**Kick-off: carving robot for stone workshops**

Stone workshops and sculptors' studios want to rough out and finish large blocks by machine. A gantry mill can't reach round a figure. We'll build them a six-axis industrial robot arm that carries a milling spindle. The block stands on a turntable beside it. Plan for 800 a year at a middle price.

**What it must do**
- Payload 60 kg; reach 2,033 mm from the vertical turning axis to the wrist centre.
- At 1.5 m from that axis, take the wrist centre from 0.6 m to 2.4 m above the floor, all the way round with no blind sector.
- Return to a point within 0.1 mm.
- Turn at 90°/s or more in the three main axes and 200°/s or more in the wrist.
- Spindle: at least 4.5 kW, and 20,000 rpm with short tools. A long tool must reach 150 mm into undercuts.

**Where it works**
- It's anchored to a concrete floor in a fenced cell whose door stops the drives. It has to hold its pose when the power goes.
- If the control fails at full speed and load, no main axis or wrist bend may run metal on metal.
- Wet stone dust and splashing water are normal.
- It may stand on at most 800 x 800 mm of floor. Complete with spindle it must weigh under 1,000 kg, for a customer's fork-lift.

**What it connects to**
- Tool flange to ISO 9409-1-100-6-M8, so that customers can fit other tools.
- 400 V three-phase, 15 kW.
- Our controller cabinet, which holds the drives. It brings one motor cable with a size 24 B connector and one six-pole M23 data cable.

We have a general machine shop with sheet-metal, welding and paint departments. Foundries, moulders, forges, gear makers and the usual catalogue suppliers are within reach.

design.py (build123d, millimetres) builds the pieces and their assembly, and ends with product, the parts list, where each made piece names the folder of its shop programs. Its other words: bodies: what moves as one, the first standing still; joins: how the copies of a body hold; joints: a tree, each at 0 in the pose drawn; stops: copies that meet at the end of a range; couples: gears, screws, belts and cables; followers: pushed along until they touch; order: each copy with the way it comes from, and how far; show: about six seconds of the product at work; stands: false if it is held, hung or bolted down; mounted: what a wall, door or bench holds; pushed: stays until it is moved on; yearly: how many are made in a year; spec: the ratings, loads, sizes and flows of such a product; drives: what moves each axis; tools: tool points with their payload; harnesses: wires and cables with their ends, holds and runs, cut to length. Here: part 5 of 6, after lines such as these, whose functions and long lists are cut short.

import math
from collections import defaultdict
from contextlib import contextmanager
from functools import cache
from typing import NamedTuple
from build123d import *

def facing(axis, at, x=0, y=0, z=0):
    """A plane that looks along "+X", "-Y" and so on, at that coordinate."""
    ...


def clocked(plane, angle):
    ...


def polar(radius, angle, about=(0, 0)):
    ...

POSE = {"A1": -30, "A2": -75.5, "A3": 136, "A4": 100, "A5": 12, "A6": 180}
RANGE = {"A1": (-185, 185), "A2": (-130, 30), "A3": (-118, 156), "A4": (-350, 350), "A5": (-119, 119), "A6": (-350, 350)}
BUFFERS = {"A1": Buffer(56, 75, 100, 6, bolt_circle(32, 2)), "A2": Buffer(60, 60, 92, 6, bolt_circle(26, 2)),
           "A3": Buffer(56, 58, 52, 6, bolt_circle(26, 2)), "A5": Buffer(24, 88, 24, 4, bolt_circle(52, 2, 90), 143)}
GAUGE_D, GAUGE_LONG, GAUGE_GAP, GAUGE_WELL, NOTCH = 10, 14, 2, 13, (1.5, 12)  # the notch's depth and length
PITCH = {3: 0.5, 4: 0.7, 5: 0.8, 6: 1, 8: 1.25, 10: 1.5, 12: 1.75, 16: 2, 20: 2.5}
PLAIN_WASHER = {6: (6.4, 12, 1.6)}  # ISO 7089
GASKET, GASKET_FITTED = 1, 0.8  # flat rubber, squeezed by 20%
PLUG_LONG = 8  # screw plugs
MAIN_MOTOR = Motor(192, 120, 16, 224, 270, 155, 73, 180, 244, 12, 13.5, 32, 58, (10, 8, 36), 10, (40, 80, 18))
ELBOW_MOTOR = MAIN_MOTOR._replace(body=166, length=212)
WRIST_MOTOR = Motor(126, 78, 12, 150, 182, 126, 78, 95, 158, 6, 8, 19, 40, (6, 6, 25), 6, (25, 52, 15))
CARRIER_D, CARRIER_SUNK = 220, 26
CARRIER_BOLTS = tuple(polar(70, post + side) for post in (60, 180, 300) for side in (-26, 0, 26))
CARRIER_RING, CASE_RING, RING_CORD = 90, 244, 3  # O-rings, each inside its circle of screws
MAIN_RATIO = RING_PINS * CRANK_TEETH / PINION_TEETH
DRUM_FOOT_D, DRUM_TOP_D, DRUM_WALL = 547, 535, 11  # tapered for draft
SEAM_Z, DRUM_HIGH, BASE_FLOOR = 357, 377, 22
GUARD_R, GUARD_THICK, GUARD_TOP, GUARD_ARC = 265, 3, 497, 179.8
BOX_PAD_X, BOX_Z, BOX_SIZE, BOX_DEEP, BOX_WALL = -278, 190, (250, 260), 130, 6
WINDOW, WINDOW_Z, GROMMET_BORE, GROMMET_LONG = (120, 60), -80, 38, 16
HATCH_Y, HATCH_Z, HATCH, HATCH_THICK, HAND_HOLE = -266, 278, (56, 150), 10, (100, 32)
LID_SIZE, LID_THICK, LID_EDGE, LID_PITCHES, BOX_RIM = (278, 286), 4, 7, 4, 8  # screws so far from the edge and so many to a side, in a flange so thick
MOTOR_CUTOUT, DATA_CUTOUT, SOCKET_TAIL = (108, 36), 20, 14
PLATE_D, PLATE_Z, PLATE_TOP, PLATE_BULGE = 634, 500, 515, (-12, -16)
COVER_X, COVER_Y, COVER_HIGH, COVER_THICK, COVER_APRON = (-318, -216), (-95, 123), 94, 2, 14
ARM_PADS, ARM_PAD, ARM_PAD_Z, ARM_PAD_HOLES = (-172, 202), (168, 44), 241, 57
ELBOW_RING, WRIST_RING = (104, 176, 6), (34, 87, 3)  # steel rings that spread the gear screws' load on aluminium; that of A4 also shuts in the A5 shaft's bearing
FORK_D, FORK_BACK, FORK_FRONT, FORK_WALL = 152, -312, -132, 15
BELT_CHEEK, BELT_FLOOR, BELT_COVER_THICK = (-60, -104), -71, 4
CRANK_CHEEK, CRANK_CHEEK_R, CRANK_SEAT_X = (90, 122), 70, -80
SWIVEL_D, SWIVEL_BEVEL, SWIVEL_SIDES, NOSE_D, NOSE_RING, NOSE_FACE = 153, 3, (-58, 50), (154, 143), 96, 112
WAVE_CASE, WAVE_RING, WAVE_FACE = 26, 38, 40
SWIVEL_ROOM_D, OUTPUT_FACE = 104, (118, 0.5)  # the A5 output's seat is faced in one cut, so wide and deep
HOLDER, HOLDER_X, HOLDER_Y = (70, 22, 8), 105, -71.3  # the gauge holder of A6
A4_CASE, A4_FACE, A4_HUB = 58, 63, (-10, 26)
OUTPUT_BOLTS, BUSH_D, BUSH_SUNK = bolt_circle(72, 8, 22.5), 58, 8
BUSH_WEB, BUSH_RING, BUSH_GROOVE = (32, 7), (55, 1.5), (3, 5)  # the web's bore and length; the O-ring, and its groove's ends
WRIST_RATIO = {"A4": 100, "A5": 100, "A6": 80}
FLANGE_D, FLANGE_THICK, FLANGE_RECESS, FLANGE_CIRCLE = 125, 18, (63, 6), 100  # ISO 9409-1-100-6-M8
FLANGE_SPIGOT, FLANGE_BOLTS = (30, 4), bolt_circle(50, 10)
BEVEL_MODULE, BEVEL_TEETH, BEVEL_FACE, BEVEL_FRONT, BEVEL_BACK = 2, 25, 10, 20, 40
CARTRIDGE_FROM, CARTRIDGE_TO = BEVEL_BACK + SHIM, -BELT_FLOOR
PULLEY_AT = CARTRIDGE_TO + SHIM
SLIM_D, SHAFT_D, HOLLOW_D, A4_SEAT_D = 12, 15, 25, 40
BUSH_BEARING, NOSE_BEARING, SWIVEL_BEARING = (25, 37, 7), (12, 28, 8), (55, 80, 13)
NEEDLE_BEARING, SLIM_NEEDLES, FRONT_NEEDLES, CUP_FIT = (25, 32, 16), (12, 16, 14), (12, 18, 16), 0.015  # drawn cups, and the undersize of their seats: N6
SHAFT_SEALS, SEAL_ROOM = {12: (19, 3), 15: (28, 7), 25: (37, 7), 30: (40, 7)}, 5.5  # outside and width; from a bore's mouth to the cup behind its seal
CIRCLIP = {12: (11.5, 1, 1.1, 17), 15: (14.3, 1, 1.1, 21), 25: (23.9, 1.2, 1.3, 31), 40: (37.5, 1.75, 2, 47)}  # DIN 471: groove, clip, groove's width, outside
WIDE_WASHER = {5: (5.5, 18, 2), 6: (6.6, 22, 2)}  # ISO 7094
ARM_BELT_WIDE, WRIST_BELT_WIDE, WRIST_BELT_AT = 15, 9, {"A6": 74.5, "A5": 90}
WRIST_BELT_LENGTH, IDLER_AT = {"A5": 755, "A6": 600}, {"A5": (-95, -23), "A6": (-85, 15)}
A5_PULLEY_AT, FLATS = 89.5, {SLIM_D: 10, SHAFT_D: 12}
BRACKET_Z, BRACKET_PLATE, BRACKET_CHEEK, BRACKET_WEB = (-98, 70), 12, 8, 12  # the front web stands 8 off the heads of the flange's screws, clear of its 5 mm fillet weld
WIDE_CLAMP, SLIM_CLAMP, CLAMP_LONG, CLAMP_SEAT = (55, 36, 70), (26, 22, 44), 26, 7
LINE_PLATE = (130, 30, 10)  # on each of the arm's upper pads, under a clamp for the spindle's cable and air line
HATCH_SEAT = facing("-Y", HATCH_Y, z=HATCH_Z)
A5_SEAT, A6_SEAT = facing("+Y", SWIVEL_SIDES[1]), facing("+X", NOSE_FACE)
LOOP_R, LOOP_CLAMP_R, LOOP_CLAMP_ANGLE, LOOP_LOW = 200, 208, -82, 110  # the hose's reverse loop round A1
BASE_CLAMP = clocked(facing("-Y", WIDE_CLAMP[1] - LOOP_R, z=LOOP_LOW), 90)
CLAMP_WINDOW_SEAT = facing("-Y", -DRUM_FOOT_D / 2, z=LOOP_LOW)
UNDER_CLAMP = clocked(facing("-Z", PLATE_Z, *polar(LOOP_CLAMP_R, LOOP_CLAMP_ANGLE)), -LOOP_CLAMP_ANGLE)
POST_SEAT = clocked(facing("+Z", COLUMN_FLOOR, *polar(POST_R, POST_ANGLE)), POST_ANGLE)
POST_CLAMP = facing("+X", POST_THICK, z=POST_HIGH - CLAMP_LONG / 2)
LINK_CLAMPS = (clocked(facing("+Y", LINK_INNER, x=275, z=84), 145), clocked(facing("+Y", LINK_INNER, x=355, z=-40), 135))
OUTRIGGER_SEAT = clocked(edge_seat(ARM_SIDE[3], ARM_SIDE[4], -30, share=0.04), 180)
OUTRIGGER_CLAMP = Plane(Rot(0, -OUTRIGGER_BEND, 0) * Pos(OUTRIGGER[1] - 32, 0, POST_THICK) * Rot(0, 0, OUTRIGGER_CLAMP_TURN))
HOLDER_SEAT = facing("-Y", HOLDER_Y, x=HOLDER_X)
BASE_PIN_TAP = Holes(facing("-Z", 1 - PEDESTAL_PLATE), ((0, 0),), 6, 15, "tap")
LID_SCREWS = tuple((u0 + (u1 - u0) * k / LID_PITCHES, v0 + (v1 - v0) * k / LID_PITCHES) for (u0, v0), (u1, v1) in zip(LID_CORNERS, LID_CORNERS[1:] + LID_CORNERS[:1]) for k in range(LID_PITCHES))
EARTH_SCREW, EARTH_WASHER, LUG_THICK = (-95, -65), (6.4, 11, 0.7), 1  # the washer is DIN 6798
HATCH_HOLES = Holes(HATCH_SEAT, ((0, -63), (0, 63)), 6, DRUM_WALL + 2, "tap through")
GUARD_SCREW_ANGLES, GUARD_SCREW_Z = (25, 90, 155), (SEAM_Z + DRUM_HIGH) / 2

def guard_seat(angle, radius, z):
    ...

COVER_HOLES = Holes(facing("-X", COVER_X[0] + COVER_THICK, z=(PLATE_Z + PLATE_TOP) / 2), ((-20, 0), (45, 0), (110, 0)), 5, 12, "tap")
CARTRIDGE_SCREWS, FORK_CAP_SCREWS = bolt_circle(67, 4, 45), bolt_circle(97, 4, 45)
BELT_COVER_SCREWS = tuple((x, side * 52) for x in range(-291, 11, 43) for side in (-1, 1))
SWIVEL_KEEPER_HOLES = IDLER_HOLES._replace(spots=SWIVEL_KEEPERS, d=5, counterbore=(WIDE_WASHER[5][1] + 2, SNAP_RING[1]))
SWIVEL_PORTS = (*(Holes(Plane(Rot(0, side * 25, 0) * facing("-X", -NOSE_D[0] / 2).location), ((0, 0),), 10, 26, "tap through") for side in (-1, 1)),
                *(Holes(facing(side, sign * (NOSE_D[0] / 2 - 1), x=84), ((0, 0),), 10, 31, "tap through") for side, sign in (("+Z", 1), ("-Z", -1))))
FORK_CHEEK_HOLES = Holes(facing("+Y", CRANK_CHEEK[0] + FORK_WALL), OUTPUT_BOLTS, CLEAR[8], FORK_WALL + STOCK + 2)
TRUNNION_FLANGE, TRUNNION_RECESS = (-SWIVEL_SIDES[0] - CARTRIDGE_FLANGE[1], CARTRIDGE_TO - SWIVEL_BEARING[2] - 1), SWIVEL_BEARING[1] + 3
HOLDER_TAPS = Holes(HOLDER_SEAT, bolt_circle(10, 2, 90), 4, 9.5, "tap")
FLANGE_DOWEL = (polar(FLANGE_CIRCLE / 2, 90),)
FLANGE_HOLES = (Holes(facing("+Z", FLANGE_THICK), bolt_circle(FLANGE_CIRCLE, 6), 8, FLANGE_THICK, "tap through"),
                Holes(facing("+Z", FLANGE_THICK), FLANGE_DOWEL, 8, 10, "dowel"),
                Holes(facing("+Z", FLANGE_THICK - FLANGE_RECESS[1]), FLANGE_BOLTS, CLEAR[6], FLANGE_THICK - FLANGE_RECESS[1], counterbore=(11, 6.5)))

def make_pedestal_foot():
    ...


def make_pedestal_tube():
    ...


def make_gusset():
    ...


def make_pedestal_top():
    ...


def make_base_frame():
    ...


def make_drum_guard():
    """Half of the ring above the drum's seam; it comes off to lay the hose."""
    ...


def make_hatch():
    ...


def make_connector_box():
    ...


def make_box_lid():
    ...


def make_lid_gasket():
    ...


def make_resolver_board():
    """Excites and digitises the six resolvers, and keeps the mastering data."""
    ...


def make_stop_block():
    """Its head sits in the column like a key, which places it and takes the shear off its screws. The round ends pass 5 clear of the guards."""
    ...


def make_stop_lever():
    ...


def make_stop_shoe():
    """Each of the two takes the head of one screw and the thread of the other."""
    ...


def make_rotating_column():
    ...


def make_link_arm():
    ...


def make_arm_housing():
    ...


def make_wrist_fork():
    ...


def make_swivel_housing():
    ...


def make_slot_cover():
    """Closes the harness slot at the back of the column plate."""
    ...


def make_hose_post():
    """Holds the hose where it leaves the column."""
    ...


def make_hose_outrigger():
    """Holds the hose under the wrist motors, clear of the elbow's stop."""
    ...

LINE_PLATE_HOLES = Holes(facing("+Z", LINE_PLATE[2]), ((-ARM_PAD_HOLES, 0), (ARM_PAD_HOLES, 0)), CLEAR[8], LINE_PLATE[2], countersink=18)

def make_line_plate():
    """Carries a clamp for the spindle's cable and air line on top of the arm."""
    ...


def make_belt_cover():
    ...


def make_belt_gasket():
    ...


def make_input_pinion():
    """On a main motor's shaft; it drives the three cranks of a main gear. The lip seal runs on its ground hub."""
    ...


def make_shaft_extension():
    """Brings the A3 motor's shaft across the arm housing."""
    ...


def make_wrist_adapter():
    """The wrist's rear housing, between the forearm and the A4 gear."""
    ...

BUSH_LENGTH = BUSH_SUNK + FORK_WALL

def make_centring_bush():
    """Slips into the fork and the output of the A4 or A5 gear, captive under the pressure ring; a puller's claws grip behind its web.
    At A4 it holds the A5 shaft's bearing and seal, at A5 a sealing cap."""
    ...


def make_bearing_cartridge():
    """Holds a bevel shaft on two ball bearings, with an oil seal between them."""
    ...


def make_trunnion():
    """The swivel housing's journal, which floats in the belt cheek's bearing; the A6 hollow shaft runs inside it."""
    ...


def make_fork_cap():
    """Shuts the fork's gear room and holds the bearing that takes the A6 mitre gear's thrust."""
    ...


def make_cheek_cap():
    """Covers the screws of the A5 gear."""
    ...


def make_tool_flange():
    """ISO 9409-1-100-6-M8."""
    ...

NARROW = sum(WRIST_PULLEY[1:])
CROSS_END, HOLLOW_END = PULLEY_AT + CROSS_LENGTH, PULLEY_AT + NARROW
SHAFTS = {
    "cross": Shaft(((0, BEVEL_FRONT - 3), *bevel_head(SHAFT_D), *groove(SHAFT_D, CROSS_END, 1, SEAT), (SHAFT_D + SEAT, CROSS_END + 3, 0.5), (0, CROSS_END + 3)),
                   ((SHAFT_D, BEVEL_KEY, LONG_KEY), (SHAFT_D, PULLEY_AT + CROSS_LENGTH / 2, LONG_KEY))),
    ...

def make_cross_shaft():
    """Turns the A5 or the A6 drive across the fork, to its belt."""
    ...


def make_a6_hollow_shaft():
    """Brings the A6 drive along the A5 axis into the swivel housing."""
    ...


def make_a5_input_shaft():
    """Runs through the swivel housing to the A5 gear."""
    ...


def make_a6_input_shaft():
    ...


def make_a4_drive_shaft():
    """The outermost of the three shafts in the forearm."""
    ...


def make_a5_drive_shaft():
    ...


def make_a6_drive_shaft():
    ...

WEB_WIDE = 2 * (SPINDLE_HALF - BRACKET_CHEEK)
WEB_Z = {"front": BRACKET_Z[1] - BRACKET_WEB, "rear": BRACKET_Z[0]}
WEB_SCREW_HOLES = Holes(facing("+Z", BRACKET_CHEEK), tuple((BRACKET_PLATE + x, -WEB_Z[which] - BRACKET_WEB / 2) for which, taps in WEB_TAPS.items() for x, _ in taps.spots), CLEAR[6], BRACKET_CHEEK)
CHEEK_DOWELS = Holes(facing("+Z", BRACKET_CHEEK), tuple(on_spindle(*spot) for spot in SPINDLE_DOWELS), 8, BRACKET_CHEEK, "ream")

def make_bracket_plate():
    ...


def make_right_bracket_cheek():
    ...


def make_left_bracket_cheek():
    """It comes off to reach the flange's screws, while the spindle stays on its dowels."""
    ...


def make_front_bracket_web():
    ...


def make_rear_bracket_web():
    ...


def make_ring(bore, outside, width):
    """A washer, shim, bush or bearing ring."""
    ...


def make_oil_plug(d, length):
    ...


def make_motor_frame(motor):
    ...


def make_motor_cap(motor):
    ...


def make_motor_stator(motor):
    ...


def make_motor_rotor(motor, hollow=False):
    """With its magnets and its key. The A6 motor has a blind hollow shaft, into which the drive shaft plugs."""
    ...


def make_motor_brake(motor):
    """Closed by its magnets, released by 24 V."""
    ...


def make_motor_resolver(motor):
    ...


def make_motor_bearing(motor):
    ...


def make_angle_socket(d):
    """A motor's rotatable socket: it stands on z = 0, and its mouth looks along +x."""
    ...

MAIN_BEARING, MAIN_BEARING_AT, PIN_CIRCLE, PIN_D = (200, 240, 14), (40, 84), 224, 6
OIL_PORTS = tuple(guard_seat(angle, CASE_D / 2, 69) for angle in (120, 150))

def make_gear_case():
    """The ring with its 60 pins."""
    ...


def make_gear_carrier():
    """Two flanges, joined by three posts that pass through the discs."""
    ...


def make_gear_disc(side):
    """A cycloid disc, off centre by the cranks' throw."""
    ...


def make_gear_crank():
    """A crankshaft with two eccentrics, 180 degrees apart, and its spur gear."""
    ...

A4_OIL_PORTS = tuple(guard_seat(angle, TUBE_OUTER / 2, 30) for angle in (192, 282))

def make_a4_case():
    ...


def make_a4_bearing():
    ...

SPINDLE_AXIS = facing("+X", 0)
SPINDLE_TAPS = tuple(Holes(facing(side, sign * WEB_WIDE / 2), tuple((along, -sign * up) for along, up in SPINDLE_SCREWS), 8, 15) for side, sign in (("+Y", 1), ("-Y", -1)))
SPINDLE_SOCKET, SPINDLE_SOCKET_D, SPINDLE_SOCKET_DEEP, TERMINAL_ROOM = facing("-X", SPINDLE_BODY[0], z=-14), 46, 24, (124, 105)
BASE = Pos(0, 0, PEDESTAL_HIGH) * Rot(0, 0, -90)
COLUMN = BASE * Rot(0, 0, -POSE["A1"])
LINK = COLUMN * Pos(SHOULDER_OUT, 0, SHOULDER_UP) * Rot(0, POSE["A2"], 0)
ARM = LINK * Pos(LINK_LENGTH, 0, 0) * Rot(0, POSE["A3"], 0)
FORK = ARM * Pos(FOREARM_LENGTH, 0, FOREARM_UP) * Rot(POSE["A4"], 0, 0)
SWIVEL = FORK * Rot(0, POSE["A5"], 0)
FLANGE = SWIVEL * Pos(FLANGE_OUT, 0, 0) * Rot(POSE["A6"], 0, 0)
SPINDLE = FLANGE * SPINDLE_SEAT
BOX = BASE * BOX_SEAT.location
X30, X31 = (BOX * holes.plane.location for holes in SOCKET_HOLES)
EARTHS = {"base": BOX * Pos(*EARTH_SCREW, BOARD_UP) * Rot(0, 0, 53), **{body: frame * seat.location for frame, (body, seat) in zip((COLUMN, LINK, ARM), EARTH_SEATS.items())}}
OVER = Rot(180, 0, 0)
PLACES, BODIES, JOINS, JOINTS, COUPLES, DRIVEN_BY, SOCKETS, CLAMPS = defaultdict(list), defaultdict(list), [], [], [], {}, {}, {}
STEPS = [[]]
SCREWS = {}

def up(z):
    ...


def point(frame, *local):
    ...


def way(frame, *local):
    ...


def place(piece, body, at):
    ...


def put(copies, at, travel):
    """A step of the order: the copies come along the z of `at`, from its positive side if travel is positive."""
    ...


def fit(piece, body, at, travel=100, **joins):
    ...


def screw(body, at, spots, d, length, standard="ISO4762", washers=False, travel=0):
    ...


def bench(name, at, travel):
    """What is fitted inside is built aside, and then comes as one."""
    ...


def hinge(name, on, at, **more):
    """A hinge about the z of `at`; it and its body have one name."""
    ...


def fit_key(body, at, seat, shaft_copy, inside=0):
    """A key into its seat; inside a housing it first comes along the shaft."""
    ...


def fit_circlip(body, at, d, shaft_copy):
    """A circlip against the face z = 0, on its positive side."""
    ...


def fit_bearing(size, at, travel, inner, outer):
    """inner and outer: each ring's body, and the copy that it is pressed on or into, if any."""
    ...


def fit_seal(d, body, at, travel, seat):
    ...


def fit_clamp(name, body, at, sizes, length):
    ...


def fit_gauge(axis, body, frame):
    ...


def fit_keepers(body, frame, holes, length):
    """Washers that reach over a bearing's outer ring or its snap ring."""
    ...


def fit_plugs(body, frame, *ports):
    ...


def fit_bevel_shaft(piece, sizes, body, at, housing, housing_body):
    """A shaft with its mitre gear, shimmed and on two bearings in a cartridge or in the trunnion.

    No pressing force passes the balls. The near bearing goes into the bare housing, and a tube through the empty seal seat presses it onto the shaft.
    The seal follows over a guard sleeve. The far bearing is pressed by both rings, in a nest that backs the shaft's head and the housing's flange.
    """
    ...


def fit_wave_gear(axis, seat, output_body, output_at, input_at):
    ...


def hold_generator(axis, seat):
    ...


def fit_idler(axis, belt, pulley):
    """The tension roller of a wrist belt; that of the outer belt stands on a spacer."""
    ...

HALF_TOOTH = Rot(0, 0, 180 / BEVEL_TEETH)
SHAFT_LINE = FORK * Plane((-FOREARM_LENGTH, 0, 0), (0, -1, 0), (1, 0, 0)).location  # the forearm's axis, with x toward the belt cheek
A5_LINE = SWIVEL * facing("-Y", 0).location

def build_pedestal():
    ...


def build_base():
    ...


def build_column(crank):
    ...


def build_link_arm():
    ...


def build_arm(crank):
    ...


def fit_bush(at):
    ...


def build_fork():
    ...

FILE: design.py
def build_swivel(crosses):
    nose = SWIVEL * Plane((0, 0, 0), (0, -1, 0), (1, 0, 0)).location
    flange_at, cheek = FLANGE * facing("+X", -FLANGE_THICK).location, FORK * FORK_CHEEK_HOLES.plane.location
    with bench("swivel", SHAFT_LINE, 250):
        swivel = fit("Swivel housing", "swivel", SWIVEL)
        with bench("A6 input", nose, 150):
            _, last_gear, _ = fit_bevel_shaft("A6 input shaft", SHAFTS["A6 input"], "A6 input", nose, ("Bearing cartridge", nose), "swivel")
        screw("swivel", nose * up(CARTRIDGE_TO), CARTRIDGE_SCREWS, 4, 12, "ISO10642")
        a6_gear = fit_wave_gear("A6", SWIVEL * A6_SEAT.location, "flange", flange_at * up(-WAVE_FACE), nose * up(NOSE_FACE))
        hold_generator("A6", nose * up(NOSE_FACE))
        flange = fit("Tool flange", "flange", flange_at)
        screw("flange", flange_at * FLANGE_HOLES[2].plane.location * up(-FLANGE_HOLES[2].counterbore[1]), FLANGE_BOLTS, 6, 16)
        a5_gear = fit_wave_gear("A5", SWIVEL * A5_SEAT.location, "fork", FORK * A5_SEAT.location, SWIVEL * A5_SEAT.location)
        fit_plugs("swivel", SWIVEL, *SWIVEL_PORTS)
        holder = SWIVEL * HOLDER_SEAT.location
        fit("Gauge holder", "swivel", holder)
        screw("swivel", holder * up(HOLDER[2]), HOLDER_TAPS.spots, 4, 16, "ISO10642")
        fit_gauge("A6", "swivel", SWIVEL)
    STEPS[-1][-1] = {"put": ["@swivel"], "path": [way(A5_LINE, 0, 0, OUTPUT_FACE[1] + 0.7), way(SHAFT_LINE, 0, 0, 250)]}
    COUPLES.append({"follows": "A6 input", "drive": "A6", "ratio": -WRIST_RATIO["A6"], "between": [a6_gear["generator"], a6_gear["flexspline"]], "unit": True})
    COUPLES.append({"follows": "A5 input", "drive": "A5", "ratio": -WRIST_RATIO["A5"] - 1, "between": [a5_gear["generator"], a5_gear["case"]], "unit": True})
    with bench("A5 bush", cheek, 100):
        bush = fit_bush(cheek * up(-BUSH_LENGTH))
    fit("Wrist pressure ring", "fork", cheek)
    screw("fork", cheek * up(WRIST_RING[2]), OUTPUT_BOLTS, 8, 30)
    hollow_at = A5_LINE * HALF_TOOTH
    with bench("trunnion", A5_LINE, 150):
        hollow, gear, _ = fit_bevel_shaft("A6 hollow shaft", SHAFTS["hollow"], "A6 hollow shaft", hollow_at, ("Trunnion", A5_LINE), "swivel")
        fit("Slim needle bearing", "A6 hollow shaft", hollow_at * up(BEVEL_FRONT - 3 + SEAL_ROOM), -50, press=hollow)
        fit_seal(SLIM_D, "A6 hollow shaft", hollow_at * up(BEVEL_FRONT + 1 - SHAFT_SEALS[SLIM_D][1]), -50, hollow)
        fit("Slim needle bearing", "A6 hollow shaft", hollow_at * up(HOLLOW_END + 2 - SLIM_NEEDLES[2]), 50, press=hollow)
    screw("swivel", A5_LINE * up(TRUNNION_FLANGE[1]), CARTRIDGE_SCREWS, 4, 12, "ISO10642", travel=100)
    fit_bearing("6911", A5_LINE * up(CARTRIDGE_TO - SWIVEL_BEARING[2]), 100, ("swivel", None), ("fork", "Wrist fork-1"))
    fit_keepers("fork", FORK, SWIVEL_KEEPER_HOLES, 10)
    COUPLES.append({"follows": "A6 hollow shaft", "drive": "A6 input", "ratio": -1, "between": [gear, last_gear]})
    belt_at = {axis: FORK * facing("-Y", -at).location for axis, at in WRIST_BELT_AT.items()}

    driven = fit("Hollow shaft pulley", "A6 hollow shaft", hollow_at * up(PULLEY_AT))
    fit_circlip("A6 hollow shaft", hollow_at * up(HOLLOW_END), HOLLOW_D, hollow)
    belt = fit("A6 belt", "fork", belt_at["A6"])
    cross, at = crosses["A6"]
    driver = fit("Cross pulley", "A6 cross shaft", at * up(CROSS_END) * OVER, -100)
    fit_circlip("A6 cross shaft", at * up(CROSS_END), SHAFT_D, cross)
    COUPLES.append({"follows": "A6 cross shaft", "drive": "A6 hollow shaft", "between": [driver, driven], "belt": belt})
    fit_idler("A6", belt, driver)

    cross, at = crosses["A5"]
    driver = fit("Cross pulley", "A5 cross shaft", at * up(PULLEY_AT))
    fit_circlip("A5 cross shaft", at * up(CROSS_END), SHAFT_D, cross)
    with bench("A5 input", A5_LINE, 220):
        inner = fit("A5 input shaft", "A5 input", A5_LINE)
        fit_circlip("A5 input", A5_LINE * up(A5_PULLEY_AT - CIRCLIP[SLIM_D][1]), SLIM_D, inner)
        fit_key("A5 input", A5_LINE, SHAFTS["A5 input"].keys[0], inner)
    hinge("A5 input", "fork", A5_LINE * up(-SWIVEL_SIDES[1]))  # it runs in the hollow shaft and in the A5 gear, on the same axis
    belt = fit("A5 belt", "fork", belt_at["A5"])
    driven = fit("A5 input pulley", "A5 input", A5_LINE * up(A5_PULLEY_AT + NARROW) * OVER, -100)
    fit_circlip("A5 input", A5_LINE * up(A5_PULLEY_AT + NARROW), SLIM_D, inner)
    COUPLES.append({"follows": "A5 cross shaft", "drive": "A5 input", "between": [driver, driven], "belt": belt})
    fit_idler("A5", belt, driver)
    hold_generator("A5", SWIVEL * A5_SEAT.location)
    fit("Bush plug", "fork", cheek * up(-BUSH_BEARING[2]), press=bush)
    fit("Cheek cap", "fork", FORK * facing("+Y", CRANK_CHEEK[1] - 1).location, press="Wrist fork-1")
    cover = FORK * facing("-Y", BELT_CHEEK[1]).location
    fit("Belt gasket", "fork", cover)
    fit("Belt cover", "fork", cover * up(GASKET_FITTED))
    screw("fork", cover * up(GASKET_FITTED + BELT_COVER_THICK), BELT_COVER_SCREWS, 5, 12)

def build_spindle():
    face, right, left = (FLANGE * plane.location for plane in (facing("+X", 0), facing("-Y", -WEB_WIDE / 2), facing("+Y", WEB_WIDE / 2)))
    fit("Flange dowel", "flange", face * Pos(*FLANGE_DOWEL[0], -9), press="Tool flange-1")
    with bench("bracket", face, 100):  # MAG welds
        plate = fit("Bracket plate", "flange", face)
        webs = [fit("Rear bracket web", "flange", FLANGE * Pos(BRACKET_PLATE, 0, WEB_Z["rear"]), -100, weld=plate),
                fit("Front bracket web", "flange", FLANGE * Pos(BRACKET_PLATE, 0, WEB_Z["front"]), weld=plate)]
        cheek = fit("Right bracket cheek", "flange", right, weld=[plate, *webs])
        for spot in CHEEK_DOWELS.spots:
            fit("Flange dowel", "flange", right * Pos(*spot, BRACKET_CHEEK) * OVER, press=cheek)
    screw("flange", face * up(BRACKET_PLATE), FLANGE_HOLES[0].spots, 8, 25)
    axis = SPINDLE * SPINDLE_AXIS.location
    DRIVEN_BY["spindle"] = [place("Spindle body", "flange", SPINDLE), place("Spindle rotor", "spindle", axis)]
    put(DRIVEN_BY["spindle"], left, 250)
    fit("Spindle socket", "flange", SPINDLE * SPINDLE_SOCKET.location, press=DRIVEN_BY["spindle"][0])  # it comes screwed in and wired by the spindle's maker
    heads = [SPINDLE * taps.plane.location * up(BRACKET_CHEEK) for taps in SPINDLE_TAPS]
    screw("flange", heads[1], SPINDLE_TAPS[1].spots, 8, 20, "ISO10642")
    fit("Left bracket cheek", "flange", left)
    screw("flange", heads[0], SPINDLE_TAPS[0].spots, 8, 20, "ISO10642")
    screw("flange", left * up(BRACKET_CHEEK), WEB_SCREW_HOLES.spots, 6, 16, "ISO7380")
    holder = fit("Tool holder", "spindle", axis, press=DRIVEN_BY["spindle"][1])  # the spindle's sprung drawbar pulls it into the taper
    fit("Cutter", "spindle", axis, press=holder)  # the holder's chuck grips the shank
    hinge("spindle", "flange", axis)
    for x in ARM_PADS:
        pad = ARM * clocked(facing("+Z", ARM_PAD_Z, x=x), 90).location
        fit("Line plate", "arm", pad)
        screw("arm", pad * up(LINE_PLATE[2]), LINE_PLATE_HOLES.spots, 8, 20, "ISO10642")
        fit_clamp("spindle line", "arm", pad * up(LINE_PLATE[2]), SLIM_CLAMP, 35)
    del CLAMPS["spindle line"]  # the cell's own cable and air line lie in these, not the robot's harness


for name, parent, child, frame, local in (("A1", "base", "column", COLUMN * up(PLATE_Z - 40), (0, 0, -1)), ("A2", "column", "link arm", LINK * Pos(0, -115, 0), (0, 1, 0)), ("A3", "link arm", "arm", ARM * Pos(0, -125, 0), (0, 1, 0)),
                                          ("A4", "arm", "fork", FORK * Pos(FORK_BACK - 17, 0, 0), (1, 0, 0)), ("A5", "fork", "swivel", SWIVEL, (0, 1, 0)), ("A6", "swivel", "flange", FLANGE * Pos(-26, 0, 0), (1, 0, 0))):
    JOINTS.append({"name": name, "type": "hinge", "on": parent, "moves": child, "at": point(frame), "axis": way(frame, *local), "range": [end - POSE[name] for end in RANGE[name]]})

build_pedestal()
build_column(build_base())
build_arm(build_link_arm())
build_swivel(build_fork())
LAST_BEFORE_HARNESS = STEPS[0][-1]["put"][-1]
LID = BOX * up(BOX_DEEP + GASKET_FITTED)


def hold_harness():
    """Clamps and grommet close round the laid harness, and its earth lugs are screwed down."""
    fit_clamp("base", "base", BASE * BASE_CLAMP.location, WIDE_CLAMP, 50)
    for step in STEPS[-1][-3:]:  # through the drum's window
        step["travel"] = DRUM_FOOT_D / 2
    under = COLUMN * UNDER_CLAMP.location
    fit_clamp("under", "column", under, WIDE_CLAMP, 50)
    for step, moves in zip(STEPS[-1][-2:], (((0, 0, 20),), ((0, 0, 82), (0, -20, 0), (0, 0, -60)))):  # cap and screws come in over the drum's rim
        del step["from"], step["travel"]
        step["path"] = [way(under, *move) for move in (*moves, (LOOP_R, 0, 0))]
    fit_clamp("post", "column", COLUMN * POST_SEAT.location * POST_CLAMP.location, SLIM_CLAMP, 35)
    for name, seat in zip(("link low", "link high"), LINK_CLAMPS):
        fit_clamp(name, "link arm", LINK * seat.location, SLIM_CLAMP, 40)
    fit_clamp("arm", "arm", ARM * OUTRIGGER_SEAT.location * OUTRIGGER_CLAMP.location, SLIM_CLAMP, 35)
    grommet = fit("Grommet", "base", BOX, 200, press="Connector box-1")
    CLAMPS["grommet"] = {"by": grommet, "after": grommet, "at": point(BOX, 0, WINDOW_Z, GROMMET_LONG / 2), "along": way(BOX, 0, 0, -1)}
    fit("Motor socket insert", "base", X30, -40, snap="Motor socket-1")
    screws = {}
    for body, seat in EARTHS.items():
        fit("Earth lock washer", body, seat, 20)
        screws[body] = fit("Earth stud screw", body, seat * up(EARTH_WASHER[2] + LUG_THICK), 20)
    return screws


def close_covers():
    fit("Window plug", "base", BASE * CLAMP_WINDOW_SEAT.location, press="Base frame-1")
    fit("Hatch", "base", BASE * HATCH_SEAT.location)
    screw("base", BASE * HATCH_SEAT.location * up(HATCH_THICK), HATCH_HOLES.spots, 6, 16, "ISO10642")
    for half in (0, 180):
        guard = BASE * up(SEAM_Z) * Rot(0, 0, half)
        put([place("Drum guard", "base", guard)], guard * Rot(-90, 0, 0), 400)
        for angle in GUARD_SCREW_ANGLES:
            screw("base", BASE * guard_seat(half + angle, GUARD_R + GUARD_THICK, GUARD_SCREW_Z).location, ((0, 0),), 4, 8, "ISO7380")
    back = COLUMN * COVER_HOLES.plane.location
    put([place("Slot cover", "column", COLUMN * up(PLATE_TOP))], back, 150)
    screw("column", back * up(COVER_THICK), COVER_HOLES.spots, 5, 12)
    fit("Lid gasket", "base", BOX * up(BOX_DEEP))
    fit("Box lid", "base", LID)
    screw("base", LID * up(LID_THICK), LID_SCREWS, 5, 12)


EARTH_SCREWS = hold_harness()
close_covers()
build_spindle()


# ================================================================ Wiring
# The drives stand in the controller's cabinet, whose cables end at the two sockets of the connector box.
# Motor socket X30, one screened cable for each axis:
#   U, V, W      400 V from that axis's inverter: A1 and A2 17 A (36 A peak), A3 9.5 A (24 A), A4 to A6 3 A (7 A)
#                poles 1 to 9 for A1 to A3 (40 A contacts, 1.5 to 6 mm2), 10 to 12 and 16 to 21 for A4 to A6 (16 A, 0.5 to 4 mm2)
#   B+, B-       24 V, 1 A from the cabinet's brake output; an emergency stop cuts the inverters, and the brakes close
#                poles 22 to 33 (10 A, 0.14 to 2.5 mm2), so the 4 mm2 cables have a brake pair of 1 mm2
#   earth bar    terminals 34 to 43: each cable's PE, and a 4 mm2 wire each to the connector box, the column, the link arm and the arm housing
# Data socket X31: 24 V, 0.4 A and an RS-422 link, to J7 of the resolver board, which makes its own 12 V and 3.3 V.
# J1 to J6 of that board excite and read each motor's resolver and thermistor, through one cable of four twisted pairs each.
#   Pin 9 takes its screen's sleeved drain wire to the copper under the board's screws, and so to the earthed box.
# The cabinet holds the fuses; each inverter limits its motor's current, and trips on the thermistor.
# The spindle is fed and earthed by the cell's own inverter, through the socket in its rear face.
POWER = {"A1": (4, 17, "M23"), "A2": (4, 17, "M23"), "A3": (1.5, 9.5, "M23"), "A4": (0.75, 3, "M17"), "A5": (0.75, 3, "M17"), "A6": (0.75, 3, "M17")}
POWER_CORES = (("U", "brown"), ("V", "black"), ("W", "grey"), ("PE", "green-yellow"), ("B+", "red"), ("B-", "blue"))
BRAKE_PAIR = {"A1": 1, "A2": 1}
U_POLES, BRAKE_POLE, EARTH_POLE = (1, 4, 7, 10, 16, 19), 22, 34  # the first of each kind
RESOLVER_CORES = (("EXC{}_P", "red"), ("EXC{}_N", "blue"), ("SIN{}_P", "yellow"), ("SIN{}_N", "green"), ("COS{}_P", "pink"), ("COS{}_N", "grey"), ("TEMP{}", "white"), ("GND", "brown"), ("SCREEN", "black"))
DATA_CORES = (("+24V", "red"), ("GND", "blue"), ("TX_P", "yellow"), ("TX_N", "green"), ("RX_P", "pink"), ("RX_N", "grey"))
SPINDLE_SIGNALS = (("thermistor+", "white"), ("thermistor-", "yellow"), ("tool switch+", "red"), ("tool switch-", "blue"))
PLUG_EXITS = {"A4": (0, 0, -1), "A5": (0, 1, 0), "A6": (0, 1, 0)}  # the wrist motors' angled resolver plugs
BREAKOUTS = {"column": (COLUMN, (-188, -25, 562), (0, 1, 0.2))}
TERMINALS = SPINDLE * SPINDLE_SOCKET.location
LOOP_TURN, LOOP_HIGH = 70, PLATE_Z - WIDE_CLAMP[1]


def led(frame, *points):
    return [point(frame, *local) for local in points]


def sleeved(*via):
    return {"via": list(via), "cover": "sleeve"}


def reverse_loop():
    """The hose lies round the hub, turns up through half a circle, and comes back under the column's plate."""
    radius, top_clamp = (LOOP_HIGH - LOOP_LOW) / 2, LOOP_CLAMP_ANGLE - POSE["A1"]
    bend = [(LOOP_TURN + math.degrees(along / LOOP_R), LOOP_LOW + radius + rise) for along, rise in (polar(radius, a) for a in range(-90, 91, 30))]
    stations = [(LOOP_CLAMP_ANGLE + 30 * k, LOOP_LOW) for k in (1, 2, 3, 4)] + bend + [(top_clamp + 30 * k, LOOP_HIGH) for k in (3, 2, 1)]
    return led(BASE, *[(*polar(LOOP_R, angle), z) for angle, z in stations])


ENDS = {"x30": {"on": "Motor socket-1", "drawn": "Motor socket insert-1", "by": "heavy-duty 43", "amps": 40, "at": point(X30, 0, 0, -SOCKET_TAIL), "out": way(X30, 0, 0, -1)},  # rated by its largest contacts
        **{f"{body} earth": {"on": EARTH_SCREWS[body], "by": "ring M6", "at": point(seat, 0, 0, EARTH_WASHER[2]), "out": way(seat, 1, 0, 0), "row": way(seat, 0, 0, 1)} for body, seat in EARTHS.items()}}
CABLES = []
for number, (axis, (section, amps, plug)) in enumerate(POWER.items(), 1):
    ENDS[f"{axis} power"] = {**SOCKETS[f"{axis} power"], "by": f"{plug} 6", "keyed": "by the branch's length"}
    ENDS[f"{axis} resolver"] = {**SOCKETS[f"{axis} resolver"], "by": "M12 12" if axis in PLUG_EXITS else "M23 12", "keyed": "by the branch's length", **({"exit": way(ARM, *PLUG_EXITS[axis])} if axis in PLUG_EXITS else {})}
    ENDS[f"J{number}"] = {"board": "Resolver board-1", "ref": f"J{number}", "keyed": "by numbered sleeves"}
    pair, u, brake = BRAKE_PAIR.get(axis), U_POLES[number - 1], BRAKE_POLE + 2 * number - 2
    poles = ((u, amps), (u + 1, amps), (u + 2, amps), (EARTH_POLE + number - 1, 0), (brake, 1), (brake + 1, 1))
    CABLES += [{"kind": (f"4x{section}+2x{pair}" if pair else f"6x{section}") + " screened robot cable 600 V", "from": "x30", "to": f"{axis} power",
                "cores": [[net if net == "PE" else f"{axis} {net}", str(pole), str(pin), f"{colour} {pair} mm2" if pair and net[0] == "B" else colour, load]
                          for pin, ((net, colour), (pole, load)) in enumerate(zip(POWER_CORES, poles), 1)]},
               {"kind": "8x0.14 screened robot cable", "from": f"J{number}", "to": f"{axis} resolver",
                "cores": [[net.format(number), str(pin), str(pin), colour, 0.05] for pin, (net, colour) in enumerate(RESOLVER_CORES, 1)]}]

HARNESSES = [
    {"name": "Cable set", "after": LAST_BEFORE_HARNESS, "ends": ENDS, "cables": CABLES,
     "holds": {**CLAMPS, **{name: {"at": point(frame, *at), "along": way(frame, *along)} for name, (frame, at, along) in BREAKOUTS.items()}},
     "wires": [["PE", f"x30.{pin}", f"{body} earth.1", "4 mm2 flex green-yellow"] for pin, body in enumerate(EARTHS, EARTH_POLE + len(POWER))],
     "runs": [["x30", 173, "grommet"],
              ["x30", 255, *led(BOX, (20, -20, 90), (-40, -15, 50)), "base earth"],
              *[[f"J{number}", length, "grommet"] for number, length in enumerate((250, 240, 235, 235, 240, 250), 1)],
              sleeved("grommet", 390, *led(BASE, (-222, -22, LOOP_LOW), (-170, -105, LOOP_LOW), (-100, -180, LOOP_LOW)), "base"),
              {"via": ["base", 1450, *reverse_loop(), "under"], "cover": "conduit 42"},
              sleeved("under", 346, *led(COLUMN, (-90, -183, 490), (-155, -128, 528)), "column"),
              ["column", 225, *led(COLUMN, (-165, 75, 600)), "A1 power"],
              ["column", 280, *led(COLUMN, (-170, 70, 590), (-135, 105, 650)), "A1 resolver"],
              ["column", 225, *led(COLUMN, (-170, 70, 552), (-125, 120, 538)), "column earth"],
              ["column", 685, *led(COLUMN, (-150, 120, 570), (0, 185, 560), (160, 150, 590)), "A2 power"],
              ["column", 690, *led(COLUMN, (-145, 110, 555), (0, 170, 545), (170, 115, 590)), "A2 resolver"],
              sleeved("column", 180, "post"),
              sleeved("post", 1060, *led(COLUMN, (-190, 60, 950), (-150, 40, 1160), (30, -40, 1200), (170, -120, 1080)), "link low"),
              sleeved("link low", 149, "link high"),
              sleeved("link high", 1000, *led(LINK, (470, -85, -145), (570, 30, -135), (640, 90, -20), (725, 60, 105), (820, 5, 175), (920, -40, 245)), "arm"),
              ["link high", 135, *led(LINK, (410, -146, -80)), "link arm earth"],
              ["arm", 285, *led(ARM, (-350, 15, -162), (-250, 38, -112)), "arm earth"],
              ["arm", 695, *led(ARM, (-374, 40, -165), (-280, 175, -135), (-150, 280, -110)), "A3 power"],
              ["arm", 605, *led(ARM, (-362, 35, -160), (-270, 165, -125), (-160, 258, -100)), "A3 resolver"],
              ["arm", 515, *led(ARM, (-366, 35, -150), (-240, 115, -80), (-175, 145, 10)), "A4 power"],
              ["arm", 345, *led(ARM, (-380, 50, -145), (-365, 135, -40)), "A4 resolver"],
              ["arm", 320, *led(ARM, (-364, 30, -170), (-290, 80, -155), (-250, 85, -105)), "A5 power"],
              ["arm", 280, *led(ARM, (-380, 28, -168), (-390, 85, -125)), "A5 resolver"],
              ["arm", 325, *led(ARM, (-384, 45, -148), (-378, 100, -50)), "A6 power"],
              ["arm", 630, *led(ARM, (-390, 55, -154), (-392, 115, -40), (-408, 95, 120), (-408, 70, 215)), "A6 resolver"]]},
    {"name": "Data lead", "after": LAST_BEFORE_HARNESS,
     "ends": {"x31": {"on": "Data socket-1", "by": "solder", "pitch": 2.5, "at": point(X31, 0, 0, -SOCKET_TAIL), "out": way(X31, 0, 0, -1), "row": way(X31, 1, 0, 0)},
              "J7": {"board": "Resolver board-1", "ref": "J7"}},
     "runs": [{"via": ["x31", 125, "J7"], "cover": "twisted"}],
     "wires": [[net, f"x31.{pin}", f"J7.{pin}", f"AWG24 {colour}", 0.4 if pin < 3 else 0.02] for pin, (net, colour) in enumerate(DATA_CORES, 1)]},
    {"name": "Spindle leads", "after": "Spindle body-1",
     "ends": {"socket": {"on": "Spindle socket-1", "by": "solder", "pitch": 5, "at": point(TERMINALS, 0, 0, -SPINDLE_SOCKET_DEEP), "out": way(TERMINALS, 0, 0, -1), "row": way(TERMINALS, 1, 0, 0)},
              "winding": {"on": "Spindle body-1", "by": "lead", "at": point(TERMINALS, 0, 0, -TERMINAL_ROOM[1]), "out": way(TERMINALS, 0, 0, 1)}},
     "runs": [["socket", 135, "winding"]],
     "wires": [[f"Spindle {net}", f"socket.{pin}", f"winding.{pin}", f"1.5 mm2 silicone {colour}", 0 if net == "PE" else 11] for pin, (net, colour) in enumerate(POWER_CORES[:4], 1)]
              + [[f"Spindle {net}", f"socket.{pin}", f"winding.{pin}", f"0.25 mm2 PTFE {colour}", 0.02] for pin, (net, colour) in enumerate(SPINDLE_SIGNALS, 5)]},
]

# ================================================================ Pieces
ORANGE, BLACK, GREY, OLIVE = "#e8500a paint", "black paint", "#8c8c8c paint", "#2e2f22 paint"
S235, A356, IRON, BAR, TEMPERED = "mild steel S235", "aluminium A356", "ductile iron", "aluminium 6061-T6", "alloy steel 42CrMo4"


def made(material, finish, *names):
    return {name: {"folder": name.lower().replace(" ", "_"), "material": material, "finish": finish} for name in names}


def bought(name, grams, finish="steel", material="steel", **more):
    return {"bought": name, "grams": grams, "finish": finish, "material": material, **more}


def tapped(plane, spots, d, depth, pitch=None, male=False):
    return [{"male": male, "d": d, "pitch": pitch or PITCH[d], "from": point(plane.location, *spot, 0), "to": point(plane.location, *spot, -depth)} for spot in spots]


def motor_pieces(kind, motor, name, grams):
    shares = {"frame": (0.25, ORANGE, "aluminium"), "cap": (0.04, ORANGE, "aluminium"), "stator": (0.37, "copper", "steel"), "rotor": (0.2, "steel", "steel"),
              "brake": (0.09, "blackened steel", "steel"), "resolver": (0.01, "copper", "steel"), "bearing": (0.016, "steel", "steel"), "socket": (0.004, "nickel", "zinc")}
    pieces = {f"{kind} motor {part}": bought(name, round(grams * share), finish, material) for part, (share, finish, material) in shares.items()}
    pieces[f"{kind} motor rotor"]["threads"] = tapped(facing("+Z", motor.shaft_length), ((0, 0),), motor.end_screw, 24)
    return pieces


def wave_pieces(axis, name, grams, threads, ring=ORANGE):
    return {f"{axis} gear case": bought(name, round(0.52 * grams), ORANGE), f"{axis} gear bearing": bought(name, round(0.08 * grams), ring),
            f"{axis} gear flexspline": bought(name, round(0.27 * grams), threads=threads), f"{axis} gear wave generator": bought(name, round(0.13 * grams))}


MAIN_GEAR = f"two-stage cycloidal reducer, 3700 N m, ratio {MAIN_RATIO:g}, with main bearings"
A4_GEAR = "sealed hollow-shaft strain wave reducer in oil, size 40, ratio 100, 345 N m, with input bearings, on crossed rollers for 1100 N m of tilt"
A5_GEAR = "strain wave reducer for oil, size 40, ratio 100, 345 N m, with input bearing"
WRIST_SERVO = "AC servomotor 400 V 1.2 kW, 3.5 N m at stall, up to 4500 rpm, with 24 V brake 6 N m, resolver and thermistor"
MILLING_SPINDLE = "milling spindle motor 400 V 5.5 kW, 24000 rpm, ISO 30"
MOTOR_CONNECTOR = "modular heavy-duty panel connector 24 B for rear mounting, 500 V: 9 poles 40 A, 12 poles 16 A, 12 poles 10 A, and a 10-way earth bar with screen clamps"
PIECES = {
    **made("structural steel S355", GREY, "Pedestal foot", "Pedestal tube", "Gusset", "Pedestal top"),
    **made(IRON, BLACK, "Base frame"),
    **made(S235, BLACK, "Drum guard", "Box lid"),
    **made(BAR, BLACK, "Hatch"),
    **made(A356, BLACK, "Connector box"),
    **made("FR4", "green", "Resolver board"),
    **made(IRON, ORANGE, "Rotating column"),
    **made(S235, ORANGE, "Slot cover", "Hose post", "Hose outrigger", "Line plate", "Gauge holder"),
    **made(TEMPERED, "blackened steel", "Stop lever", "Stop shoe", "Stop block", "Elbow pressure ring", "Wrist pressure ring"),
    **made("rubber NBR", "black rubber", "Lid gasket", "Belt gasket"),
    **made(A356, ORANGE, "Link arm", "Arm housing", "Wrist fork", "Swivel housing"),  # A356-T6: the foundry solution treats and ages them
    **made(BAR, ORANGE, "Wrist adapter", "Fork cap", "Cheek cap", "Belt cover"),
    **made("case-hardening steel 16MnCr5", "steel", "Input pinion", "A5 drive shaft"),
    **made(TEMPERED, "steel", "Shaft extension", "A4 drive shaft", "Cross shaft", "A6 hollow shaft", "A6 input shaft"),
    **made("hardened shaft steel", "steel", "A6 drive shaft", "A5 input shaft"),
    **made("steel C45", "steel", "Centring bush", "Bearing cartridge", "Trunnion"),
    **made(TEMPERED, "blackened steel", "Tool flange"),
    **made(S235, OLIVE, "Bracket plate", "Right bracket cheek", "Left bracket cheek", "Front bracket web", "Rear bracket web"),
    **motor_pieces("Main", MAIN_MOTOR, "AC servomotor 400 V 4.9 kW, 27 N m at stall, up to 4000 rpm, with 24 V brake 40 N m, resolver and thermistor", 25000),
    **motor_pieces("Elbow", ELBOW_MOTOR, "AC servomotor 400 V 3.1 kW, 14 N m at stall, up to 4000 rpm, with 24 V brake 22 N m, resolver and thermistor", 18000),
    **motor_pieces("Wrist", WRIST_MOTOR, WRIST_SERVO, 7000),
    "Wrist motor hollow rotor": bought(WRIST_SERVO, 1300),
    "Gear case": bought(MAIN_GEAR, 12000, ORANGE, threads=[thread for port in OIL_PORTS for thread in tapped(port, ((0, 0),), 14, 10, 1.5)]),
    "Gear carrier": bought(MAIN_GEAR, 17000, ORANGE, threads=tapped(facing("-Z", 0), CARRIER_BOLTS, 16, 28)),
    "Gear crank": bought(MAIN_GEAR, 850),
    "Gear first disc": bought(MAIN_GEAR, 2900),
    "Gear second disc": bought(MAIN_GEAR, 2900),
    "Gear main bearing": bought(MAIN_GEAR, 1300),
    "Gear lip seal": bought(MAIN_GEAR, 120, "black rubber", "rubber FKM"),
    "Gear oil plug": bought(MAIN_GEAR, 8, threads=tapped(Plane.XY, ((0, 0),), 14, 8, 1.5, male=True)),
    **wave_pieces("A4", A4_GEAR, 7000, tapped(facing("+Z", A4_FACE), OUTPUT_BOLTS, 8, 18), "steel"),
    "A4 gear case": bought(A4_GEAR, 3640, ORANGE, threads=[thread for port in A4_OIL_PORTS for thread in tapped(port, ((0, 0),), 10, 11)]),
    "A4 gear input bearing": bought(A4_GEAR, 52),
    "A4 gear oil plug": bought(A4_GEAR, 5, ORANGE, threads=tapped(Plane.XY, ((0, 0),), 10, PLUG_LONG, male=True)),
    **wave_pieces("A5", A5_GEAR, 4200, tapped(facing("+Z", WAVE_FACE), OUTPUT_BOLTS, 8, 14)),
    "A5 gear input bearing": bought(A5_GEAR, 26),
    **wave_pieces("A6", "strain wave reducer for oil, size 32, ratio 80, 153 N m", 3300, tapped(facing("+Z", WAVE_FACE), FLANGE_BOLTS, 6, 14), "blackened steel"),
    "Mitre gear 12": bought("hardened mitre gear, module 2, 25 teeth, bore 12 H7, keyway broached 4 JS9", 200),
    "Mitre gear 15": bought("hardened mitre gear, module 2, 25 teeth, bore 15 H7, keyway broached 5 JS9", 190),
    "Mitre gear 25": bought("hardened mitre gear, module 2, 25 teeth, bore 25 H7, keyway broached 5 JS9", 140),
    "Motor pulley": bought("toothed pulley 42-5M-15, bore 19 H7, keyway broached 6 JS9", 180, "aluminium", "aluminium"),
    "A4 shaft pulley": bought("toothed pulley 42-5M-15, bore 40 H7, keyway broached 5 JS9", 115, "aluminium", "aluminium"),
    "A5 shaft pulley": bought("toothed pulley 42-5M-15, bore 25 H7, keyway broached 5 JS9", 160, "aluminium", "aluminium"),
    "Cross pulley": bought("toothed pulley 48-5M-9 with hub, bore 15 H7, keyway broached 5 JS9", 145, "aluminium", "aluminium"),
    "Hollow shaft pulley": bought("toothed pulley 48-5M-9, bore 25 H7, keyway broached 5 JS9", 120, "aluminium", "aluminium"),
    "A5 input pulley": bought("toothed pulley 48-5M-9 of 7075-T6, bore 12 H7, keyway broached 4 JS9", 140, "aluminium", "aluminium"),
    "Arm belt": bought("toothed belt 500-5M-15", 30, "black rubber", "rubber CR"),
    **{f"{axis} belt": bought(f"high-torque toothed belt {length}-5M-9", round(length / 27), "black rubber", "rubber CR") for axis, length in WRIST_BELT_LENGTH.items()},
    **{f"Idler {part}": bought("tension roller 32 x 14 on sealed ball bearings, with eccentric hub", 35) for part in ("hub", "roller")},
    "Idler spacer": bought("spacer sleeve 6.6 x 18 x 15", 26),
    **{f"Bearing {size} {ring}": {"bought": f"BEARING {size}"} for size in ("6001", "6002", "6005", "6202", "6805") for ring in ("inner", "outer")},  # sealed, with C3 play
    **{f"Bearing {size} {ring}": bought(f"ball bearing {size}-2RS C3", grams) for size, grams in (("6908", 55), ("6905", 21)) for ring in ("inner", "outer")},
    **{f"Bearing 6911 {ring}": bought("ball bearing 6911-2RS NR, with snap ring", 95) for ring in ("inner", "outer")},
    "Needle bearing": bought("sealed drawn cup needle bearing HK2516-2RS, greased for life", 27),
    "Front needle bearing": bought("sealed drawn cup needle bearing HK1216-2RS, greased for life", 11),
    "Slim needle bearing": bought("sealed drawn cup needle bearing HK1214-2RS, greased for life", 8),
    **{f"Lip seal {d}": bought(f"radial shaft seal {d} x {outside} x {width}", width - 1, "black rubber", "rubber FKM") for d, (outside, width) in SHAFT_SEALS.items()},
    "Seal track ring": bought("inner ring IR 25 x 30 x 17, hardened and ground free of lead", 28),
    "Shim 15": bought("shim washer 15 x 21 x 2", 3),
    "Shim 25": bought("shim washer 25 x 30 x 2", 3),
    **{f"Circlip {d}": bought(f"circlip DIN 471 {d} x {sizes[1]}", round(d * d / 270, 1), "blackened steel", "spring steel", flexible=True) for d, sizes in CIRCLIP.items()},
    "Long key": bought("parallel key DIN 6885 A 5 x 3 x 16", 2),
    "Short key": bought("parallel key DIN 6885 A 5 x 3 x 10", 1),
    "Long slim key": bought("parallel key DIN 6885 A 4 x 4 x 16", 2),
    "Short slim key": bought("parallel key DIN 6885 A 4 x 4 x 10", 1),
    "Main key": bought("parallel key DIN 6885 A 10 x 8 x 36", 21),
    "Earth stud screw": {"bought": "ISO4762 M6x12", "finish": "zinc"},
    "Earth lock washer": bought("serrated lock washer DIN 6798 A 6.4", 0.3, "zinc"),
    **{f"Wide washer M{d}": bought(f"washer ISO 7094 M{d}", d - 1) for d in WIDE_WASHER},
    **{f"Washer M{d}": {"bought": f"ISO7089 M{d}", "finish": "blackened steel"} for d in PLAIN_WASHER},
    "Bonded seal": bought("bonded sealing washer M10", 1),
    "Drain valve": bought("magnetic oil drain valve M12, opened by screwing on its hose", 25, threads=tapped(Plane.XY, ((0, 0),), 12, 12, male=True)),
    "Filler tube": bought("oil filler tube M12, 110 high, with vented cap and dipstick", 80, "zinc", threads=tapped(Plane.XY, ((0, 0),), 12, 12, male=True)),
    **{f"Screw plug M{d}": bought(f"screw plug M{d} with hexagon socket and sealant on its thread", round(d * d / 22), ORANGE, threads=tapped(Plane.XY, ((0, 0),), d, PLUG_LONG, male=True)) for d in (10, 20)},
    "Gauge cartridge": bought("mastering gauge cartridge M10, with sprung pin and cap", 8, threads=tapped(facing("+Z", GAUGE_GAP + GAUGE_LONG), ((0, 0),), GAUGE_D, GAUGE_LONG, male=True)),
    "Window plug": bought("oblong blanking plug for a 108 x 36 window", 25, "black rubber", "rubber EPDM"),
    **{name: {"bought": f"{standard} M{d}x{length}", "finish": "blackened steel"} for name, (standard, d, length) in SCREWS.items()},
    "Base dowel": bought("hardened and ground locating pin 16, taper-nosed, round, with a tapped shank", 34, threads=tapped(*BASE_PIN_TAP[:4])),
    "Flat-sided base dowel": bought("hardened and ground locating pin 16, taper-nosed, flat-sided, with a tapped shank", 30, threads=tapped(*BASE_PIN_TAP[:4])),
    "Flange dowel": {"bought": "ISO2338 8x20"},
    "Case O-ring": {"bought": f"ORING {CASE_RING}x{RING_CORD}"},
    "Carrier O-ring": {"bought": f"ORING {CARRIER_RING}x{RING_CORD}"},
    "Bush O-ring": {"bought": f"ORING {BUSH_RING[0]}x{BUSH_RING[1]}"},
    "Input lip seal": bought("radial shaft seal DIN 3760 A 45 x 62 x 8", 22, "black rubber", "rubber FKM"),
    "Core plug": bought("rubber-cased sealing cap 150 x 12", 170, "black rubber", "rubber NBR"),
    "Nose plug": bought("rubber-cased sealing cap 28 x 6", 6, "black rubber", "rubber NBR"),
    "Bush plug": bought("rubber-cased sealing cap 32 x 7", 8, "black rubber", "rubber NBR"),
    "Grommet": bought("slit grommet for a 120 x 60 window and a 38 mm bundle", 70, "black rubber", "rubber EPDM"),
    **{f"Stop buffer {axis}": bought(f"polyurethane stop buffer {wide} x {long} x {thick}, 95 Shore A, on a steel plate", round(wide * long * (1.2 * thick + 20) / 1000), "#e8500a plastic", "TPU")
       for axis, (wide, long, thick, *_) in BUFFERS.items()},
    **{f"{size} clamp {half}": bought(f"{half} of a block clamp for a {bore} mm hose", grams, "black plastic", "PA6")
       for size, bore, grams in (("Wide", WIDE_CLAMP[0], 50), ("Slim", SLIM_CLAMP[0], 28)) for half in ("saddle", "cap")},
    "Motor socket": bought(MOTOR_CONNECTOR, 190, "grey paint", "aluminium"),
    "Motor socket insert": bought(MOTOR_CONNECTOR, 110, "grey plastic", "PC V0"),
    "Data socket": bought("M23 panel socket, 6 poles", 55, "nickel", "zinc"),
    "Spindle body": bought(MILLING_SPINDLE, 24000, OLIVE, "aluminium", threads=[thread for taps in SPINDLE_TAPS for thread in tapped(*taps[:4])]),
    "Spindle rotor": bought(MILLING_SPINDLE, 6000, "blackened steel"),
    "Spindle socket": bought("round flush socket, 3 poles and earth, 500 V 16 A, and 4 signal poles", 60, "grey plastic", "PBT-GF30"),
    "Tool holder": bought("tool holder ISO 30 for 12 mm shanks", 900, "chrome"),
    "Cutter": bought("diamond ball-end cutter 12 x 240, for 10000 rpm at most", 210, "brass"),  # it whirls at 14900 rpm: the tool table holds the spindle to 8000 with it
}

# Rated and peak torque at each joint in N m: the lesser of what the gear bears and of motor x ratio x 0.8.
TORQUE = {"A1": (3700, 7800), "A2": (3700, 7800), "A3": (2000, 5000), "A4": (280, 640), "A5": (280, 640), "A6": (153, 395)}
ROBOT_KG, PEDESTAL_KG, SPINDLE_KG = 665, 188, 40
SHOW = [{"move": {"A1": -75, "A2": -12, "A3": -45, "A4": -100, "A5": 55, "A6": -90}, "seconds": 1.6},
        {"move": {"A1": -55, "A2": 16, "A3": -30, "A4": -60, "A5": -20, "A6": -30, "spindle": 1440}, "seconds": 1.2},
        {"move": {"A1": -35, "A2": 20, "A3": -38, "A4": -125, "A5": -66, "A6": 30, "spindle": 3600}, "seconds": 1.2},
        {"move": {"A1": -55, "A2": 23, "A3": -34, "A4": -70, "A5": -35, "A6": -20, "spindle": 5760}, "seconds": 1.2},
        {"move": {"A1": 0, "A2": 0, "A3": 0, "A4": 0, "A5": 0, "A6": 0, "spindle": 7200}, "seconds": 1.2}]

if __name__ == "__main__":
    assembly = Compound(children=[
        *[at * make_pedestal_foot() for at in PLACES["Pedestal foot"]],  # Pedestal foot
        *[at * make_pedestal_tube() for at in PLACES["Pedestal tube"]],  # Pedestal tube
        *[at * make_gusset() for at in PLACES["Gusset"]],  # Gusset
        *[at * make_pedestal_top() for at in PLACES["Pedestal top"]],  # Pedestal top
        *[at * make_base_frame() for at in PLACES["Base frame"]],  # Base frame
        *[at * make_drum_guard() for at in PLACES["Drum guard"]],  # Drum guard
        *[at * make_hatch() for at in PLACES["Hatch"]],  # Hatch
        *[at * make_connector_box() for at in PLACES["Connector box"]],  # Connector box
        *[at * make_box_lid() for at in PLACES["Box lid"]],  # Box lid
        *[at * make_resolver_board() for at in PLACES["Resolver board"]],  # Resolver board
        *[at * make_rotating_column() for at in PLACES["Rotating column"]],  # Rotating column
        *[at * make_slot_cover() for at in PLACES["Slot cover"]],  # Slot cover
        *[at * make_hose_post() for at in PLACES["Hose post"]],  # Hose post
        *[at * make_hose_outrigger() for at in PLACES["Hose outrigger"]],  # Hose outrigger
        *[at * make_line_plate() for at in PLACES["Line plate"]],  # Line plate
        *[at * make_link_arm() for at in PLACES["Link arm"]],  # Link arm
        *[at * make_arm_housing() for at in PLACES["Arm housing"]],  # Arm housing
        *[at * make_input_pinion() for at in PLACES["Input pinion"]],  # Input pinion
        *[at * make_shaft_extension() for at in PLACES["Shaft extension"]],  # Shaft extension
        *[at * make_a4_drive_shaft() for at in PLACES["A4 drive shaft"]],  # A4 drive shaft
        *[at * make_a5_drive_shaft() for at in PLACES["A5 drive shaft"]],  # A5 drive shaft

        *[at * make_a6_drive_shaft() for at in PLACES["A6 drive shaft"]],  # A6 drive shaft
        *[at * make_wrist_adapter() for at in PLACES["Wrist adapter"]],  # Wrist adapter
        *[at * make_centring_bush() for at in PLACES["Centring bush"]],  # Centring bush
        *[at * make_wrist_fork() for at in PLACES["Wrist fork"]],  # Wrist fork
        *[at * make_fork_cap() for at in PLACES["Fork cap"]],  # Fork cap
        *[at * make_cheek_cap() for at in PLACES["Cheek cap"]],  # Cheek cap
        *[at * make_belt_cover() for at in PLACES["Belt cover"]],  # Belt cover
        *[at * make_cross_shaft() for at in PLACES["Cross shaft"]],  # Cross shaft
        *[at * make_bearing_cartridge() for at in PLACES["Bearing cartridge"]],  # Bearing cartridge
        *[at * make_swivel_housing() for at in PLACES["Swivel housing"]],  # Swivel housing
        *[at * make_trunnion() for at in PLACES["Trunnion"]],  # Trunnion
        *[at * make_a6_hollow_shaft() for at in PLACES["A6 hollow shaft"]],  # A6 hollow shaft
        *[at * make_a5_input_shaft() for at in PLACES["A5 input shaft"]],  # A5 input shaft
        *[at * make_a6_input_shaft() for at in PLACES["A6 input shaft"]],  # A6 input shaft
        *[at * make_tool_flange() for at in PLACES["Tool flange"]],  # Tool flange
        *[at * make_bracket_plate() for at in PLACES["Bracket plate"]],  # Bracket plate
        *[at * make_right_bracket_cheek() for at in PLACES["Right bracket cheek"]],  # Right bracket cheek
        *[at * make_left_bracket_cheek() for at in PLACES["Left bracket cheek"]],  # Left bracket cheek
        *[at * make_front_bracket_web() for at in PLACES["Front bracket web"]],  # Front bracket web
        *[at * make_rear_bracket_web() for at in PLACES["Rear bracket web"]],  # Rear bracket web
        *[at * make_stop_block() for at in PLACES["Stop block"]],  # Stop block
        *[at * make_stop_lever() for at in PLACES["Stop lever"]],  # Stop lever
        *[at * make_stop_shoe() for at in PLACES["Stop shoe"]],  # Stop shoe
        *[at * make_lid_gasket() for at in PLACES["Lid gasket"]],  # Lid gasket
        *[at * make_belt_gasket() for at in PLACES["Belt gasket"]],  # Belt gasket
        *[at * make_motor_frame(MAIN_MOTOR) for at in PLACES["Main motor frame"]],  # Main motor frame
        *[at * make_motor_cap(MAIN_MOTOR) for at in PLACES["Main motor cap"]],  # Main motor cap
        *[at * make_motor_stator(MAIN_MOTOR) for at in PLACES["Main motor stator"]],  # Main motor stator
        *[at * make_motor_rotor(MAIN_MOTOR) for at in PLACES["Main motor rotor"]],  # Main motor rotor
        *[at * make_motor_brake(MAIN_MOTOR) for at in PLACES["Main motor brake"]],  # Main motor brake
        *[at * make_motor_resolver(MAIN_MOTOR) for at in PLACES["Main motor resolver"]],  # Main motor resolver
        *[at * make_motor_bearing(MAIN_MOTOR) for at in PLACES["Main motor bearing"]],  # Main motor bearing
        *[at * make_angle_socket(23) for at in PLACES["Main motor socket"]],  # Main motor socket
        *[at * make_motor_frame(ELBOW_MOTOR) for at in PLACES["Elbow motor frame"]],  # Elbow motor frame
        *[at * make_motor_cap(ELBOW_MOTOR) for at in PLACES["Elbow motor cap"]],  # Elbow motor cap
        *[at * make_motor_stator(ELBOW_MOTOR) for at in PLACES["Elbow motor stator"]],  # Elbow motor stator
        *[at * make_motor_rotor(ELBOW_MOTOR) for at in PLACES["Elbow motor rotor"]],  # Elbow motor rotor
        *[at * make_motor_brake(ELBOW_MOTOR) for at in PLACES["Elbow motor brake"]],  # Elbow motor brake
        *[at * make_motor_resolver(ELBOW_MOTOR) for at in PLACES["Elbow motor resolver"]],  # Elbow motor resolver
        *[at * make_motor_bearing(ELBOW_MOTOR) for at in PLACES["Elbow motor bearing"]],  # Elbow motor bearing
        *[at * make_angle_socket(23) for at in PLACES["Elbow motor socket"]],  # Elbow motor socket
        *[at * make_motor_frame(WRIST_MOTOR) for at in PLACES["Wrist motor frame"]],  # Wrist motor frame
        *[at * make_motor_cap(WRIST_MOTOR) for at in PLACES["Wrist motor cap"]],  # Wrist motor cap
        *[at * make_motor_stator(WRIST_MOTOR) for at in PLACES["Wrist motor stator"]],  # Wrist motor stator
        *[at * make_motor_rotor(WRIST_MOTOR) for at in PLACES["Wrist motor rotor"]],  # Wrist motor rotor
        *[at * make_motor_brake(WRIST_MOTOR) for at in PLACES["Wrist motor brake"]],  # Wrist motor brake
        *[at * make_motor_resolver(WRIST_MOTOR) for at in PLACES["Wrist motor resolver"]],  # Wrist motor resolver
        *[at * make_motor_bearing(WRIST_MOTOR) for at in PLACES["Wrist motor bearing"]],  # Wrist motor bearing
        *[at * make_angle_socket(17) for at in PLACES["Wrist motor socket"]],  # Wrist motor socket
        *[at * make_motor_rotor(WRIST_MOTOR, hollow=True) for at in PLACES["Wrist motor hollow rotor"]],  # Wrist motor hollow rotor
        *[at * make_gear_case() for at in PLACES["Gear case"]],  # Gear case
        *[at * make_gear_carrier() for at in PLACES["Gear carrier"]],  # Gear carrier
        *[at * make_gear_crank() for at in PLACES["Gear crank"]],  # Gear crank
        *[at * make_gear_disc(1) for at in PLACES["Gear first disc"]],  # Gear first disc
        *[at * make_gear_disc(-1) for at in PLACES["Gear second disc"]],  # Gear second disc
        *[at * make_ring(MAIN_BEARING[0] + 0.1, *MAIN_BEARING[1:]) for at in PLACES["Gear main bearing"]],  # Gear main bearing
        *[at * make_ring(CARRIER_D + 0.1, MAIN_BEARING[1], 9) for at in PLACES["Gear lip seal"]],  # Gear lip seal
        *[at * make_oil_plug(14, 8) for at in PLACES["Gear oil plug"]],  # Gear oil plug
        *[at * make_a4_case() for at in PLACES["A4 gear case"]],  # A4 gear case
        *[at * make_a4_bearing() for at in PLACES["A4 gear bearing"]],  # A4 gear bearing
